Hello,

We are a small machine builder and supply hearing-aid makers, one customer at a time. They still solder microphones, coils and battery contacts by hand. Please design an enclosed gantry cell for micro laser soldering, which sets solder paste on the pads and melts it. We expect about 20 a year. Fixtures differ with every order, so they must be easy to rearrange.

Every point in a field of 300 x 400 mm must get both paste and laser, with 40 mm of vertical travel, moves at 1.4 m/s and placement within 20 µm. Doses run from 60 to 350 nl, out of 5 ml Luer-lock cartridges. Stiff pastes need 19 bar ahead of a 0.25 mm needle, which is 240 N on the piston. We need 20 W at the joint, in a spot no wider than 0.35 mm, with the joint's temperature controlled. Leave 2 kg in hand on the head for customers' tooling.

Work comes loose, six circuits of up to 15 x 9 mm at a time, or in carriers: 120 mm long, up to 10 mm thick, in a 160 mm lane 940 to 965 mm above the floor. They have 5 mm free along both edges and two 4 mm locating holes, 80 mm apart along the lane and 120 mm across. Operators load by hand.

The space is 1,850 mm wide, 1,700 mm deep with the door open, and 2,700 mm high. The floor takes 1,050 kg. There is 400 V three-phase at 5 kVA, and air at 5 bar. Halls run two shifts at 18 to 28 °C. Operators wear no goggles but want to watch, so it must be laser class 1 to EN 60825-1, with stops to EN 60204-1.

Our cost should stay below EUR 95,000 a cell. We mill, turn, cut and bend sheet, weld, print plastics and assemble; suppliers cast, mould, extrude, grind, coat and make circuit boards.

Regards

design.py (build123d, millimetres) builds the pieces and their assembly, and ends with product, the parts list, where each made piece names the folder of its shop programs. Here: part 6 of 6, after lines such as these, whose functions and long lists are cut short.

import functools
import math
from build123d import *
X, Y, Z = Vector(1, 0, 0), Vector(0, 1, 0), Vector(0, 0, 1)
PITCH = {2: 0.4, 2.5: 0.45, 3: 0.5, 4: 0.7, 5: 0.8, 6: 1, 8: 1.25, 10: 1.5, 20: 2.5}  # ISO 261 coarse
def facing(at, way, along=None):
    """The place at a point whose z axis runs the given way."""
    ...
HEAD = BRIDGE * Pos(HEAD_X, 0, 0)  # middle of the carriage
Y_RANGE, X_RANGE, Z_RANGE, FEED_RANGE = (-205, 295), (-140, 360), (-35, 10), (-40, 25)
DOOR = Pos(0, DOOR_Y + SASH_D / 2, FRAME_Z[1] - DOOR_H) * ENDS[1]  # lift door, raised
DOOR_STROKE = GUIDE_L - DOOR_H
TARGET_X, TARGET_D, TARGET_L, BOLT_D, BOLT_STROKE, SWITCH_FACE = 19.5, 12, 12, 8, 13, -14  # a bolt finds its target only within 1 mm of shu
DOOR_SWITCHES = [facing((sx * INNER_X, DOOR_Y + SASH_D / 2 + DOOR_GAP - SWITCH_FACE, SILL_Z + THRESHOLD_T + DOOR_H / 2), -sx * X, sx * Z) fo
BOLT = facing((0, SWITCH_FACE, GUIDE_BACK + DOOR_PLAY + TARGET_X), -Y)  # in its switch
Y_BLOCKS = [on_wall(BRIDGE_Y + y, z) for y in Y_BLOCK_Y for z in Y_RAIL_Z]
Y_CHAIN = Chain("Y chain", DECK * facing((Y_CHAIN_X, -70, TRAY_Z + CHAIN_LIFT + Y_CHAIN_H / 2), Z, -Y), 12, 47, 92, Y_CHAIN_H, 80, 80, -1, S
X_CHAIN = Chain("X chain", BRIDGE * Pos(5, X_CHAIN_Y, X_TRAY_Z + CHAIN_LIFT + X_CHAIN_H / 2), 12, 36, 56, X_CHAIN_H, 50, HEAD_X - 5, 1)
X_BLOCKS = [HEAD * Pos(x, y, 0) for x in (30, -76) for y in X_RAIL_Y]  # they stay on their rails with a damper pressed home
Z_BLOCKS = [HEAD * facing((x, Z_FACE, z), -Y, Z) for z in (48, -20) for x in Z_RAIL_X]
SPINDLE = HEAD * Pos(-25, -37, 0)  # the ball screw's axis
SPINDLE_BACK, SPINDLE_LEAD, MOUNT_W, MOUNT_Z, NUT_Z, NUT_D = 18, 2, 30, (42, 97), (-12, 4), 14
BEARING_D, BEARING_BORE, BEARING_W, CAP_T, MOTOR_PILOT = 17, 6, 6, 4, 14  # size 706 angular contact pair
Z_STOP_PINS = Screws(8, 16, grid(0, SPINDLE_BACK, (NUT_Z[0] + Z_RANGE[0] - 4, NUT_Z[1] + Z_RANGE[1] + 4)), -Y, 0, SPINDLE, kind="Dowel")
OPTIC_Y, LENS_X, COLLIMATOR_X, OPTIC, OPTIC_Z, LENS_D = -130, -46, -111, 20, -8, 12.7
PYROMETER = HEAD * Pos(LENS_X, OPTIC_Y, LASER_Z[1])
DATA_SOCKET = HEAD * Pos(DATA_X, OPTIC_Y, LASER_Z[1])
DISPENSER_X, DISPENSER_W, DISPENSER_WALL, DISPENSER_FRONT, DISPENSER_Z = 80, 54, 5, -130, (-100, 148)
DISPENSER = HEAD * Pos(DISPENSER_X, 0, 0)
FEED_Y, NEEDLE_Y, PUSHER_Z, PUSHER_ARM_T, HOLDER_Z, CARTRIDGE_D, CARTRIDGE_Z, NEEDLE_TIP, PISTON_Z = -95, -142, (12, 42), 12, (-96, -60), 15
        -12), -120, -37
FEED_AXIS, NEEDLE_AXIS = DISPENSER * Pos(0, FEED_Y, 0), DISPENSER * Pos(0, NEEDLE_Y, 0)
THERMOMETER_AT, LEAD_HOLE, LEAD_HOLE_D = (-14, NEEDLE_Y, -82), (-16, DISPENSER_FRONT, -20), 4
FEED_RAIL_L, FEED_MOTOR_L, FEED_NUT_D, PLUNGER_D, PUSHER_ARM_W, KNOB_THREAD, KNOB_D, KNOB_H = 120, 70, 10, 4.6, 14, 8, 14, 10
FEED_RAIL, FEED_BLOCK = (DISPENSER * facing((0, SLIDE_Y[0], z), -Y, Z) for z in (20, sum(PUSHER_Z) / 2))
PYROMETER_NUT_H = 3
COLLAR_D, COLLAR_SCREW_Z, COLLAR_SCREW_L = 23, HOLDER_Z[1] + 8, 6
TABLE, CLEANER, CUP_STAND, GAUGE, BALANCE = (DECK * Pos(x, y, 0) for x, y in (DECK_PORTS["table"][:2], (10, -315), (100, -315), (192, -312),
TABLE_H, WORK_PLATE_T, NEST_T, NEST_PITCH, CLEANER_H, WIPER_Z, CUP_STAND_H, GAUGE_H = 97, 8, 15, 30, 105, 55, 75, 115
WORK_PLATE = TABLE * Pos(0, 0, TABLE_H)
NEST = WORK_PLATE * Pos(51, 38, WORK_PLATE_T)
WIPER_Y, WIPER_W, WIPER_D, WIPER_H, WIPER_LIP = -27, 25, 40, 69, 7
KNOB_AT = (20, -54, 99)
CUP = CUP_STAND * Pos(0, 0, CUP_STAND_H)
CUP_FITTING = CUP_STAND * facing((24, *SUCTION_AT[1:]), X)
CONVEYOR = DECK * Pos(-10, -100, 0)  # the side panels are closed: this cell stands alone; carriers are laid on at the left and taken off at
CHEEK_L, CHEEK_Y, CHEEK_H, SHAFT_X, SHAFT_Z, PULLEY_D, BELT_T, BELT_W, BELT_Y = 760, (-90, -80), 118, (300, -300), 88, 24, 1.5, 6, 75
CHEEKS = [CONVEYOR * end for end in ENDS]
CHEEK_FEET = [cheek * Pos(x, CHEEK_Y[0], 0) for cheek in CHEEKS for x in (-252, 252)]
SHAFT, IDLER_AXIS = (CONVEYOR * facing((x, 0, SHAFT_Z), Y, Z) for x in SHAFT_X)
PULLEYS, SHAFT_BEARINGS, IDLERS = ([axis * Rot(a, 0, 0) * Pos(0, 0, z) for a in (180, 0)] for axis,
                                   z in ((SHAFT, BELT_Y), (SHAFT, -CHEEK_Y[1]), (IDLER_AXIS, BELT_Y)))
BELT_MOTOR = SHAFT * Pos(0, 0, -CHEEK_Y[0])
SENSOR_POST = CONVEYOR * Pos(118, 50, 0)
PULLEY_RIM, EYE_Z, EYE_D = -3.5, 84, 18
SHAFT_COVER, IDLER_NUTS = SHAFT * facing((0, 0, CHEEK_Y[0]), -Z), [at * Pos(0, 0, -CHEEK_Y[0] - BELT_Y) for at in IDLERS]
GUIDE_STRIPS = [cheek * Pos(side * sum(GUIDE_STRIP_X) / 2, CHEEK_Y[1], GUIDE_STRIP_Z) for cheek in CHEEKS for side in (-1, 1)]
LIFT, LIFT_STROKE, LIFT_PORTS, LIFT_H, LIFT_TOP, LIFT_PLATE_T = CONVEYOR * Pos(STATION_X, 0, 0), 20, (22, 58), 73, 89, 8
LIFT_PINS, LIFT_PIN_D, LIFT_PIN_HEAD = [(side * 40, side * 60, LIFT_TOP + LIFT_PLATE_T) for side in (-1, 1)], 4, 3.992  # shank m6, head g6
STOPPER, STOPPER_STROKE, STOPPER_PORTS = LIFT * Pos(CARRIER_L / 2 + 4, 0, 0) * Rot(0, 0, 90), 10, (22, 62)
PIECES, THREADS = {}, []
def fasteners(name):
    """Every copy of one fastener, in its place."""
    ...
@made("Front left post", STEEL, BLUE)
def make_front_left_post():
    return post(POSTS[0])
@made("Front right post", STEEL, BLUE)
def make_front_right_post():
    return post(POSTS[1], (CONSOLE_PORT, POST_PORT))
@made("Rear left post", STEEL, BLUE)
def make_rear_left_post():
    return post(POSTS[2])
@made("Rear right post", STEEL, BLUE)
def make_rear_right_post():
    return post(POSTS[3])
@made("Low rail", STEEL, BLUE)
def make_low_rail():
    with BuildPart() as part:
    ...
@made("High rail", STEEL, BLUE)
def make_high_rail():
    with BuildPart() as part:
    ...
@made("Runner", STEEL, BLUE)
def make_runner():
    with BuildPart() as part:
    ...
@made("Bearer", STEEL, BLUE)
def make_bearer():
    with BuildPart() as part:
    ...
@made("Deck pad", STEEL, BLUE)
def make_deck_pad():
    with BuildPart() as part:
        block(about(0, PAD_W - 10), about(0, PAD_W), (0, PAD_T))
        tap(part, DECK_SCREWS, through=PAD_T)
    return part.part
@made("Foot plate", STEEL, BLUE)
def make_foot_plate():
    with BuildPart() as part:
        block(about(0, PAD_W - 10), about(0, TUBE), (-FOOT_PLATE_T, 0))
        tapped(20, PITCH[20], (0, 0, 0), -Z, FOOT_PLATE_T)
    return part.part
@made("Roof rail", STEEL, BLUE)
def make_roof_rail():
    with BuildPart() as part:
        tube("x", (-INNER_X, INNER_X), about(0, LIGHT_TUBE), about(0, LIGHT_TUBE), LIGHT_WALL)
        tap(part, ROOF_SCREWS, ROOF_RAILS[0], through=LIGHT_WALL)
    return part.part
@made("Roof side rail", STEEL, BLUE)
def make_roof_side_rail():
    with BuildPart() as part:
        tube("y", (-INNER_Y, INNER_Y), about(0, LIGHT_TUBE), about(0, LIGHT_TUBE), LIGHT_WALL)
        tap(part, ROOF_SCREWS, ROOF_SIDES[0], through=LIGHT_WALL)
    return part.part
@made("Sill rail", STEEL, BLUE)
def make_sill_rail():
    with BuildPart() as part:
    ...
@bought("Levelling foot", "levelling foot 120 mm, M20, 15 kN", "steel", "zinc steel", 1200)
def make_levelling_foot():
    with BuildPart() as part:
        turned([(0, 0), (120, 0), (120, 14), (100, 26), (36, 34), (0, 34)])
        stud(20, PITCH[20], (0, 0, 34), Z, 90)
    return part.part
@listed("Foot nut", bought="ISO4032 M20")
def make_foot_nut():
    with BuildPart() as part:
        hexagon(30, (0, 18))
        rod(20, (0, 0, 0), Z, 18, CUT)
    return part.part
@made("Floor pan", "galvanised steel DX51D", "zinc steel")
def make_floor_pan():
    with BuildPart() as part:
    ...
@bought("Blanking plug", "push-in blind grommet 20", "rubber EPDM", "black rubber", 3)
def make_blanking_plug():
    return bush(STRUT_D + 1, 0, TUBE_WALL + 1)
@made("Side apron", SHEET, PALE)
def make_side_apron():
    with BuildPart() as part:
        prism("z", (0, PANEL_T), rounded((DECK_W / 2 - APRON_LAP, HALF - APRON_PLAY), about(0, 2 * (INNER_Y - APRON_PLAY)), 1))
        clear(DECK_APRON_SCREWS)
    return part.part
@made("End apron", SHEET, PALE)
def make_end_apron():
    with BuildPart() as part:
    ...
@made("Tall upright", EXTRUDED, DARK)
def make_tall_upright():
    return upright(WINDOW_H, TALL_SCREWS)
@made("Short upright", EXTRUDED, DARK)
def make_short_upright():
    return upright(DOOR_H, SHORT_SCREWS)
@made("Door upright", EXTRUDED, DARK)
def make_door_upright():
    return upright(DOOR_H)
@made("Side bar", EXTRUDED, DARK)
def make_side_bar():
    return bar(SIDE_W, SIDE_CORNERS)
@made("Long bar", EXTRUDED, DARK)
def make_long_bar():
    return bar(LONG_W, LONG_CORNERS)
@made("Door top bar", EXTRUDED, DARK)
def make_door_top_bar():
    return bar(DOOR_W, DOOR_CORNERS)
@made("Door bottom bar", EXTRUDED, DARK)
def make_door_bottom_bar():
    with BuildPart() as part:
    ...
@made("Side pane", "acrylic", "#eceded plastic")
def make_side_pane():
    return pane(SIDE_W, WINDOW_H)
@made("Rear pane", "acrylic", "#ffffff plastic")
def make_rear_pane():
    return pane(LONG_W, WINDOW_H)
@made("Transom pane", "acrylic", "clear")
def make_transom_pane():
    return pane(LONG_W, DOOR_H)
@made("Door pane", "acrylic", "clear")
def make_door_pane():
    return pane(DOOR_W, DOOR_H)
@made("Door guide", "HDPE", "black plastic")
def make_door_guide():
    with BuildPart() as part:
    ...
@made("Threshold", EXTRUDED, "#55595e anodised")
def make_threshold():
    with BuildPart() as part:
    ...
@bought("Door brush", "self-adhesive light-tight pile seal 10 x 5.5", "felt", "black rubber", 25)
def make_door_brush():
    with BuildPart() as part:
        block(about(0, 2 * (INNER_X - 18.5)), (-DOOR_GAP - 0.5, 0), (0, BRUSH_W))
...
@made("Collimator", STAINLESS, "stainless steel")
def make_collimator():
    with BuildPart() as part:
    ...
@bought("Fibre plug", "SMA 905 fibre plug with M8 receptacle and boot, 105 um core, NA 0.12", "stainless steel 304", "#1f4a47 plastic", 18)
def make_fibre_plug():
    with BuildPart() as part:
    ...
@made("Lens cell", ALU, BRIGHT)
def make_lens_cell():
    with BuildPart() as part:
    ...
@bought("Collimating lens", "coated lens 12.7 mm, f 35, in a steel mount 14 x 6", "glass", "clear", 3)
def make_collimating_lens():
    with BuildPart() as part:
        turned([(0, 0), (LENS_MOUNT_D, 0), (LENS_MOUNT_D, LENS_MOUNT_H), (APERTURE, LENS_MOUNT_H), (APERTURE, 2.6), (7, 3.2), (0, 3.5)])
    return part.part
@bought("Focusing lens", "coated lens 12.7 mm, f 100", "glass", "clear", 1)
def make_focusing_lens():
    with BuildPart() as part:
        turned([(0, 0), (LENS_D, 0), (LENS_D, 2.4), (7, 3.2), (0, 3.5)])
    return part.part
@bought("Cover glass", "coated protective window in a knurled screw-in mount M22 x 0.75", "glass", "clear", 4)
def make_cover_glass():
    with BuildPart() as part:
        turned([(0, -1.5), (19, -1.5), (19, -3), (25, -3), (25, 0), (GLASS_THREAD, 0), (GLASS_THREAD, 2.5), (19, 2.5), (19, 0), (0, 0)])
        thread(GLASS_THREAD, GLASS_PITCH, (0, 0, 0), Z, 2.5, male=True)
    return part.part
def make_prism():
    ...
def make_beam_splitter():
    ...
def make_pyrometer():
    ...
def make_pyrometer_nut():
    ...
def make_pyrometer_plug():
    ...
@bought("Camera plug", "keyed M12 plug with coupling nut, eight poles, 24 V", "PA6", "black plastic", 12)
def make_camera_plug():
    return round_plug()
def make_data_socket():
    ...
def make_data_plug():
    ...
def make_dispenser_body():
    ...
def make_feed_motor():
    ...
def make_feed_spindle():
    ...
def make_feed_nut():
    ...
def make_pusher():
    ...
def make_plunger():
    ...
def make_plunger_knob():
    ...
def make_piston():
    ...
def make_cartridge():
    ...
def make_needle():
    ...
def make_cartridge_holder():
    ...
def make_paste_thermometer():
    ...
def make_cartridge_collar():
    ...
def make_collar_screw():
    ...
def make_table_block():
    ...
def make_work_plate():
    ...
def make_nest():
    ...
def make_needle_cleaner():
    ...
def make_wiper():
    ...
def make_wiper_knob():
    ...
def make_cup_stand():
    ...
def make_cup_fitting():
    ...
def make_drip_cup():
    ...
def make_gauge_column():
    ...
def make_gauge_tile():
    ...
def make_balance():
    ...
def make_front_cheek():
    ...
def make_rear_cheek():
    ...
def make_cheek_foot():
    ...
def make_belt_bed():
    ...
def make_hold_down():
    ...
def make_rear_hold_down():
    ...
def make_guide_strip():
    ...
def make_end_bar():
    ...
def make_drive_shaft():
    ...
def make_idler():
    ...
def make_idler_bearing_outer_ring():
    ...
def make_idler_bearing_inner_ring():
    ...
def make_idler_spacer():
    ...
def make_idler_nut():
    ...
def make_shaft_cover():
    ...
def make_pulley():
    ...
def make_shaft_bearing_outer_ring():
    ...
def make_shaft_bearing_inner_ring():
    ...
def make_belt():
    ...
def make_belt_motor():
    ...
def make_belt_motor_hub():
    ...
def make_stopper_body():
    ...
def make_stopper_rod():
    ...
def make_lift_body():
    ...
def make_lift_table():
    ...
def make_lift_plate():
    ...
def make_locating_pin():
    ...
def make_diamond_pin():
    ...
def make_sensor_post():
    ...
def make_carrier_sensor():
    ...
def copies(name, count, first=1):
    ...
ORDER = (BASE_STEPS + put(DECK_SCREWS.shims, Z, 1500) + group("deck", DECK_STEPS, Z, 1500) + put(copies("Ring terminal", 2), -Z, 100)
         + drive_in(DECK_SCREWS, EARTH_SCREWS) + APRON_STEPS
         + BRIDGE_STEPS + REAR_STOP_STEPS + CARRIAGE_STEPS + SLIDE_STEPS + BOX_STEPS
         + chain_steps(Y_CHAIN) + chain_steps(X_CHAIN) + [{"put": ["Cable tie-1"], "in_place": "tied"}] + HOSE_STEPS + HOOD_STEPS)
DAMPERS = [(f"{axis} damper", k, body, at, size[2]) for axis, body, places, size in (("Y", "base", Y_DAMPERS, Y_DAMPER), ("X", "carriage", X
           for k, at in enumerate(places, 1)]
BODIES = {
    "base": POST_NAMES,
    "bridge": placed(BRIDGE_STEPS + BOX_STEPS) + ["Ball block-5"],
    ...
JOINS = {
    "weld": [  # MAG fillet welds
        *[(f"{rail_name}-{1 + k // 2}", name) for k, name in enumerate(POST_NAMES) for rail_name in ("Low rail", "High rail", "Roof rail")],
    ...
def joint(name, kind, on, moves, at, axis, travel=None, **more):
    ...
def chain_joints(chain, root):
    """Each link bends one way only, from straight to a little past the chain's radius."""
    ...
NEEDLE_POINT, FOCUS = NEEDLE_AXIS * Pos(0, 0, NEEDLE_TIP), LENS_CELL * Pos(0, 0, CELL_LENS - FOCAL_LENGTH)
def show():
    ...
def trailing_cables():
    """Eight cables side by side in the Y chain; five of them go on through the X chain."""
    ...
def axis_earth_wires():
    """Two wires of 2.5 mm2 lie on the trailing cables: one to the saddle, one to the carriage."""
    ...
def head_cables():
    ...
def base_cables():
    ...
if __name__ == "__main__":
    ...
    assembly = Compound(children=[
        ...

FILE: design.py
        HEAD * Pos(COLLIMATOR_X, OPTIC_Y, OPTIC_Z) * make_prism(),  # Prism-1
        HEAD * Pos(LENS_X, OPTIC_Y, OPTIC_Z) * make_beam_splitter(),  # Beam splitter-1
        PYROMETER * make_pyrometer(),  # Pyrometer-1
        PYROMETER * Pos(0, 0, PYROMETER_NUT_H) * make_pyrometer_nut(),  # Pyrometer nut-1
        PYROMETER * Pos(0, 0, PYROMETER_NUT_H) * make_pyrometer_plug(),  # Pyrometer plug-1
        DATA_SOCKET * make_data_socket(),  # Data socket-1
        DATA_SOCKET * Pos(0, 0, 4) * make_data_plug(),  # Data plug-1
        DISPENSER * make_dispenser_body(),  # Dispenser body-1
        FEED_AXIS * Pos(0, 0, DISPENSER_Z[1]) * make_feed_motor(),  # Feed motor-1
        FEED_AXIS * Pos(0, 0, DISPENSER_Z[1] - FEED_MOTOR_L) * make_feed_spindle(),  # Feed spindle-1
        FEED_AXIS * Pos(0, 0, PUSHER_Z[1]) * make_feed_nut(),  # Feed nut-1
        DISPENSER * make_pusher(),  # Pusher-1
        NEEDLE_AXIS * Pos(0, 0, PUSHER_Z[1] - PUSHER_ARM_T) * make_plunger(),  # Plunger-1
        NEEDLE_AXIS * Pos(0, 0, PUSHER_Z[1]) * make_plunger_knob(),  # Plunger knob-1
        NEEDLE_AXIS * Pos(0, 0, PISTON_Z) * make_piston(),  # Piston-1
        NEEDLE_AXIS * make_cartridge(),  # Cartridge-1
        NEEDLE_AXIS * make_needle(),  # Needle-1
        DISPENSER * make_cartridge_holder(),  # Cartridge holder-1
        DISPENSER * facing(THERMOMETER_AT, -X) * make_paste_thermometer(),  # Paste thermometer-1
        NEEDLE_AXIS * make_cartridge_collar(),  # Cartridge collar-1
        NEEDLE_AXIS * facing((0, -CARTRIDGE_D / 2 - COLLAR_SCREW_L, COLLAR_SCREW_Z), -Y) * make_collar_screw(),  # Collar screw-1
        TABLE * make_table_block(),  # Table block-1
        WORK_PLATE * make_work_plate(),  # Work plate-1
        NEST * make_nest(),  # Nest-1
        CLEANER * make_needle_cleaner(),  # Needle cleaner-1
        CLEANER * Pos(0, WIPER_Y, WIPER_Z) * make_wiper(),  # Wiper-1
        CLEANER * facing(KNOB_AT, -Y) * Pos(0, 0, 1) * make_wiper_knob(),  # Wiper knob-1
        CUP_STAND * make_cup_stand(),  # Cup stand-1
        CUP_FITTING * make_cup_fitting(),  # Cup fitting-1
        CUP * make_drip_cup(),  # Drip cup-1
        GAUGE * make_gauge_column(),  # Gauge column-1
        GAUGE * Pos(0, 0, GAUGE_H) * make_gauge_tile(),  # Gauge tile-1
        BALANCE * make_balance(),  # Balance-1
        CHEEKS[0] * make_front_cheek(),  # Front cheek-1
        CHEEKS[1] * make_rear_cheek(),  # Rear cheek-1
        *[at * make_cheek_foot() for at in CHEEK_FEET],  # Cheek foot
        *[at * make_belt_bed() for at in CHEEKS],  # Belt bed
        CONVEYOR * make_hold_down(),  # Hold down-1
        LIFT * make_rear_hold_down(),  # Rear hold down-1
        *[at * make_guide_strip() for at in GUIDE_STRIPS],  # Guide strip
        CONVEYOR * make_end_bar(),  # End bar-1
        SHAFT * make_drive_shaft(),  # Drive shaft-1
        *[at * make_idler() for at in IDLERS],  # Idler
        *[at * Pos(0, 0, -2.5) * make_idler_bearing_outer_ring() for at in IDLERS],  # Idler bearing outer ring
        *[at * Pos(0, 0, -2.5) * make_idler_bearing_inner_ring() for at in IDLERS],  # Idler bearing inner ring
        *[at * Pos(0, 0, 2.5) * make_idler_spacer() for at in IDLERS],  # Idler spacer
        *[at * make_idler_nut() for at in IDLER_NUTS],  # Idler nut
        SHAFT_COVER * make_shaft_cover(),  # Shaft cover-1
        *[at * make_pulley() for at in PULLEYS],  # Pulley
        *[at * make_shaft_bearing_outer_ring() for at in SHAFT_BEARINGS],  # Shaft bearing outer ring
        *[at * make_shaft_bearing_inner_ring() for at in SHAFT_BEARINGS],  # Shaft bearing inner ring
        *[at * Pos(0, -BELT_Y, SHAFT_Z) * make_belt() for at in CHEEKS],  # Belt
        BELT_MOTOR * make_belt_motor(),  # Belt motor-1
        BELT_MOTOR * make_belt_motor_hub(),  # Belt motor hub-1
        STOPPER * make_stopper_body(),  # Stopper body-1
        STOPPER * make_stopper_rod(),  # Stopper rod-1
        LIFT * make_lift_body(),  # Lift body-1
        LIFT * make_lift_table(),  # Lift table-1
        LIFT * make_lift_plate(),  # Lift plate-1
        LIFT * Pos(LIFT_PINS[0]) * make_locating_pin(),  # Locating pin-1
        LIFT * facing(LIFT_PINS[1], Z, Vector(LIFT_PINS[1]) - Vector(LIFT_PINS[0])) * make_diamond_pin(),  # Diamond pin-1
        SENSOR_POST * make_sensor_post(),  # Sensor post-1
        SENSOR_POST * facing((-10, 0, EYE_Z), -X) * make_carrier_sensor(),  # Carrier sensor-1
        *fasteners("Button screw M3x4"),  # Button screw M3x4
        *fasteners("Button screw M3x8"),  # Button screw M3x8
        *fasteners("Button screw M3x10"),  # Button screw M3x10
        *fasteners("Button screw M4x6"),  # Button screw M4x6
        *fasteners("Button screw M4x8"),  # Button screw M4x8
        *fasteners("Button screw M4x12"),  # Button screw M4x12
        *fasteners("Button screw M4x16"),  # Button screw M4x16
        *fasteners("Button screw M4x20"),  # Button screw M4x20
        *fasteners("Button screw M5x6"),  # Button screw M5x6
        *fasteners("Button screw M5x8"),  # Button screw M5x8
        *fasteners("Button screw M5x10"),  # Button screw M5x10
        *fasteners("Button screw M5x40"),  # Button screw M5x40
        *fasteners("Button screw M6x16"),  # Button screw M6x16
        *fasteners("Cap screw M2.5x10"),  # Cap screw M2.5x10
        *fasteners("Cap screw M2.5x30"),  # Cap screw M2.5x30
        *fasteners("Cap screw M3x8"),  # Cap screw M3x8
        *fasteners("Cap screw M3x10"),  # Cap screw M3x10
        *fasteners("Cap screw M3x12"),  # Cap screw M3x12
        *fasteners("Cap screw M3x14"),  # Cap screw M3x14
        *fasteners("Cap screw M3x16"),  # Cap screw M3x16
        *fasteners("Cap screw M3x20"),  # Cap screw M3x20
        *fasteners("Cap screw M3x25"),  # Cap screw M3x25
        *fasteners("Cap screw M3x30"),  # Cap screw M3x30
        *fasteners("Cap screw M3x35"),  # Cap screw M3x35
        *fasteners("Cap screw M4x10"),  # Cap screw M4x10
        *fasteners("Cap screw M4x12"),  # Cap screw M4x12
        *fasteners("Cap screw M4x16"),  # Cap screw M4x16
        *fasteners("Cap screw M4x40"),  # Cap screw M4x40
        *fasteners("Cap screw M5x12"),  # Cap screw M5x12
        *fasteners("Cap screw M5x16"),  # Cap screw M5x16
        *fasteners("Cap screw M5x20"),  # Cap screw M5x20
        *fasteners("Cap screw M5x25"),  # Cap screw M5x25
        *fasteners("Cap screw M5x40"),  # Cap screw M5x40
        *fasteners("Cap screw M6x20"),  # Cap screw M6x20
        *fasteners("Cap screw M6x25"),  # Cap screw M6x25
        *fasteners("Cap screw M6x30"),  # Cap screw M6x30
        *fasteners("Cap screw M6x40"),  # Cap screw M6x40
        *fasteners("Cap screw M8x30"),  # Cap screw M8x30
        *fasteners("Cap screw M8x45"),  # Cap screw M8x45
        *fasteners("Cap screw M10x35"),  # Cap screw M10x35
        *fasteners("Cap screw M10x160"),  # Cap screw M10x160
        *fasteners("Cap screw M10x180"),  # Cap screw M10x180
        *fasteners("Clinch nut M4"),  # Clinch nut M4
        *fasteners("Clinch nut M5"),  # Clinch nut M5
        *fasteners("Dowel 3x10"),  # Dowel 3x10
        *fasteners("Dowel 5x12"),  # Dowel 5x12
        *fasteners("Dowel 6x16"),  # Dowel 6x16
        *fasteners("Dowel 8x16"),  # Dowel 8x16
        *fasteners("Flat screw M3x8"),  # Flat screw M3x8
        *fasteners("Flat screw M4x10"),  # Flat screw M4x10
        *fasteners("Flat screw M4x12"),  # Flat screw M4x12
        *fasteners("Flat screw M5x45"),  # Flat screw M5x45
        *fasteners("Set screw M3x10"),  # Set screw M3x10
        *fasteners("Set screw M4x4"),  # Set screw M4x4
        *fasteners("Shim M5"),  # Shim M5
        *fasteners("Shim M10"),  # Shim M10
    ])

    product = {
        "name": "Gantry cell for micro laser soldering",
        "yearly": 20,

        "pieces": PIECES,
        "bodies": BODIES,
        "joins": [[a, b, how] for how, pairs in JOINS.items() for a, b in pairs],
        "joints": [
            joint("Y", "slide", "base", "bridge", Y_BLOCKS[1], Y, Y_RANGE),
            joint("X", "slide", "bridge", "carriage", X_BLOCKS[0], X, X_RANGE),
            joint("Z", "slide", "carriage", "slide", Z_BLOCKS[0], Z, Z_RANGE),
            joint("Z screw", "hinge", "carriage", "Z rotor", SPINDLE * Pos(0, 0, MOUNT_Z[0] + BEARING_W), Z),
            joint("feed", "slide", "slide", "ram", FEED_BLOCK, Z, FEED_RANGE),
            joint("feed screw", "hinge", "slide", "feed rotor", FEED_AXIS * Pos(0, 0, DISPENSER_Z[1] - FEED_MOTOR_L + 10), Z),
            joint("conveyor", "hinge", "base", "drive shaft", SHAFT, Y),
            *[joint(f"idler {k}", "hinge", "base", f"idler {k}", at, Y) for k, at in enumerate(IDLERS, 1)],
            joint("stopper", "slide", "base", "stopper", STOPPER * Pos(0, 0, 65), Z, (0, STOPPER_STROKE)),
            joint("lift", "slide", "base", "lift", LIFT * Pos(0, 0, LIFT_H - 10), Z, (0, LIFT_STROKE)),
            joint("door", "slide", "base", "door", DOOR, Z, (-DOOR_STROKE, 0), holds_by=["Gas spring tube-1", "Gas spring rod-1"]),
            *[joint(f"lock {k}", "slide", "base", f"bolt {k}", at * BOLT * Pos(0, 0, -8), -Y, (0, BOLT_STROKE), after={"door": -DOOR_STROKE})
              for k, at in enumerate(DOOR_SWITCHES, 1)],
            *[joint(f"{name} {k}", "slide", body, f"{name} rod {k}", at * Pos(0, 0, -1.5 * stroke), at.z_axis.direction, (-stroke, 0),
                    holds_by=[f"{name}-{k}", f"{name} rod-{k}"]) for name, k, body, at, stroke in DAMPERS],
            *chain_joints(Y_CHAIN, "base"),
            *chain_joints(X_CHAIN, "bridge"),
        ],
        "loops": [{"between": [chain.bodies[-1], end], "at": list(chain.moving.position), "axis": list(chain.frame.y_axis.direction)}
                  for chain, end in ((Y_CHAIN, "bridge"), (X_CHAIN, "carriage"))],
        "stops": [{"joint": name, "at": at, "between": [mover, stop]} for name, travel, mover, stops in (
            ("Y", Y_RANGE, "Saddle-1", copies("Y damper rod", 2)),
            ("X", X_RANGE[:1], "X damper rod-1", ["Damper anvil-1"]),
            ("X", X_RANGE[1:], "X damper rod-2", ["Saddle-1"]),
            *[(f"{name} {k}", (-stroke, 0), f"{name} rod-{k}", [f"{name}-{k}"] * 2) for name, k, _, _, stroke in DAMPERS],
            ("Z", Z_RANGE, "Nut block-1", Z_STOP_PINS.names),
            ("feed", FEED_RANGE, "Pusher-1", ["Dispenser body-1"] * 2),
            ("stopper", (0, STOPPER_STROKE), "Stopper rod-1", ["Stopper body-1"] * 2),
            ("lift", (0, LIFT_STROKE), "Lift table-1", ["Lift body-1"] * 2),
            *[(f"lock {k}", (0, BOLT_STROKE), f"Door bolt-{k}", [f"Door switch-{k}"] * 2) for k in (1, 2)],
            ("door", [-DOOR_STROKE], "Door bottom bar-1", ["Threshold-1"]),
            ("door", [0], "Door top bar-1", ["Roof-1"])) for at, stop in zip(travel, stops)],
        "couples": [
            {"follows": "Z screw", "drive": "Z", "ratio": -360 / SPINDLE_LEAD, "between": ["Ball screw-1", "Ball nut-1"], "unit": True},
            {"follows": "feed screw", "drive": "feed", "ratio": -360 / PITCH[6], "between": ["Feed spindle-1", "Feed nut-1"]},
            *[{"follows": f"idler {k}", "drive": "conveyor", "between": [f"Idler-{k}", f"Pulley-{k}"], "belt": f"Belt-{k}"} for k in (1, 2)],
        ],
        "drives": [
            {"joint": "Y", "by": ["Y magnet plate-4", "Y coil-1"], "rated": 300, "peak": 900, "speed": 1600},
            {"joint": "X", "by": ["X magnet plate-3", "X coil-1"], "rated": 180, "peak": 500, "speed": 1600},
            {"joint": "Z", "by": ["Z motor-1", "Z motor shaft-1"], "rated": 300, "peak": 900, "speed": 200, "brake": True},  # 0.11 N m at 6000 rpm, 2 mm lead, 88%
            {"joint": "feed", "by": ["Feed motor-1", "Feed spindle-1"], "rated": 240, "peak": 450, "speed": 2},  # 120 rpm on M6, limited by the thrust bearing
            {"joint": "conveyor", "by": ["Belt motor-1", "Belt motor hub-1"], "rated": 0.5, "peak": 1, "speed": 960},
            {"joint": "stopper", "by": ["Stopper body-1", "Stopper rod-1"], "rated": 70, "peak": 100, "speed": 100},  # 5 bar on a 16 mm bore
            {"joint": "lift", "by": ["Lift body-1", "Lift table-1"], "rated": 110, "peak": 155, "speed": 150},  # 5 bar on a 20 mm bore
            *[{"joint": f"lock {k}", "by": [f"Door switch-{k}", f"Door bolt-{k}"], "rated": 5, "peak": 10, "speed": 200} for k in (1, 2)],
        ],
        "bends": [["Wiper-1", "Needle-1"]],
        "tolerances": {"together": [["Bridge beam", "Saddle"]]},
        "tools": [{"on": "Lens cell-1", "at": list(FOCUS.position), "payload_kg": 2}],
        # Supply: 400 V three-phase, 5 kVA: gland, main switch, filter, breakers with the earth bar.
        #   400 V 16 A: two contactors in series, then the servo drives (6 A, 18 A peak); Y coil 14 A and X coil 8 A peak on the dark blue 4 x 1.5 mm2 cables.
        #   230 V 10 A, on 3 x 1 mm2 cords: laser source, process computer, fume extractor, 24 V supply.
        #   24 V 20 A: the logic of the axis controller and of both servo drives (1 A each, with read heads and field bus), safety relay and door locks, fans, terminal box, pyrometer (thin black lead);
        #   and through the fourth poles of both contactors the axis controller's motor supply, which also feeds the Z brake.
        #   Earth: green-yellow wires from the earth bar to frame, deck, service panel, saddle and carriage; the motor cables' fourth core to the coils;
        #   the other panels by their screws, on seats kept free of paint.
        # Servo drives: each has its own read head (Y green, X grey trailing cable) and limit sensors (Y by the terminal box, X by a grey trailing cable).
        # Axis controller: Z motor with its brake (9 A peak, L-coded socket) and feed motor (1 A) by one white cable. The other takes 24 V to the head board,
        #   which makes 5 V 0.5 A, and has RS-422 pairs for the Z and feed encoders, the Z home sensor, the camera's trigger and a signal ground.
        #   Belt motor (1 A), valves, carrier sensor, touch panel and signal tower have leads of their own.
        # Process computer: camera and paste thermometer (a socket each, then the grey trailing cable); balance; field bus to the drives; pyrometer data (green, in the hose);
        #   gate and power set-point to the laser source (grey), which closes the temperature loop. The laser reaches the collimator by the red fibre.
        # Air: inlet, regulator and dump valve; then one 5/2 valve to the stopper, one to the lift, and the ejector to the floor of the drip cup.
        # Fume: through the nest and the table block, and through the slot of the rear hold down, to the extractor, which blows out through the service panel.
        # Stop circuit: nothing moves and the laser is off unless both door bolts are home; no mode bridges them, and teaching is done through the camera.
        #   Stop button and locks feed the safety relay. It drops the laser enable and the air at once and orders safe stop 1 of both servo drives and the axis
        #   controller; 0.2 s later come safe torque off and both contactors, the coils are shorted, the Z brake closes, and only then can the door unlock.
        #   The reset button restarts it, and the laser needs the key as well.
        "cables": trailing_cables() + axis_earth_wires() + head_cables() + base_cables(),
        "order": ORDER,
        "show": show(),
        "spec": {"size": [1650, None, 2450], "grams": 925000, "volts": 400, "watts": 5000,
                 "loads": [{"on": "Plunger-1", "newtons": 240, "way": [0, 0, 1]}],
                 "flows": [{"of": "solder paste", "bar": 19, "bore": 0.25,  # 240 N on the piston
                            "in": list(NEEDLE_AXIS.position + Z * (PISTON_Z - 12)), "out": list(NEEDLE_POINT.position + Z)}]},
    }
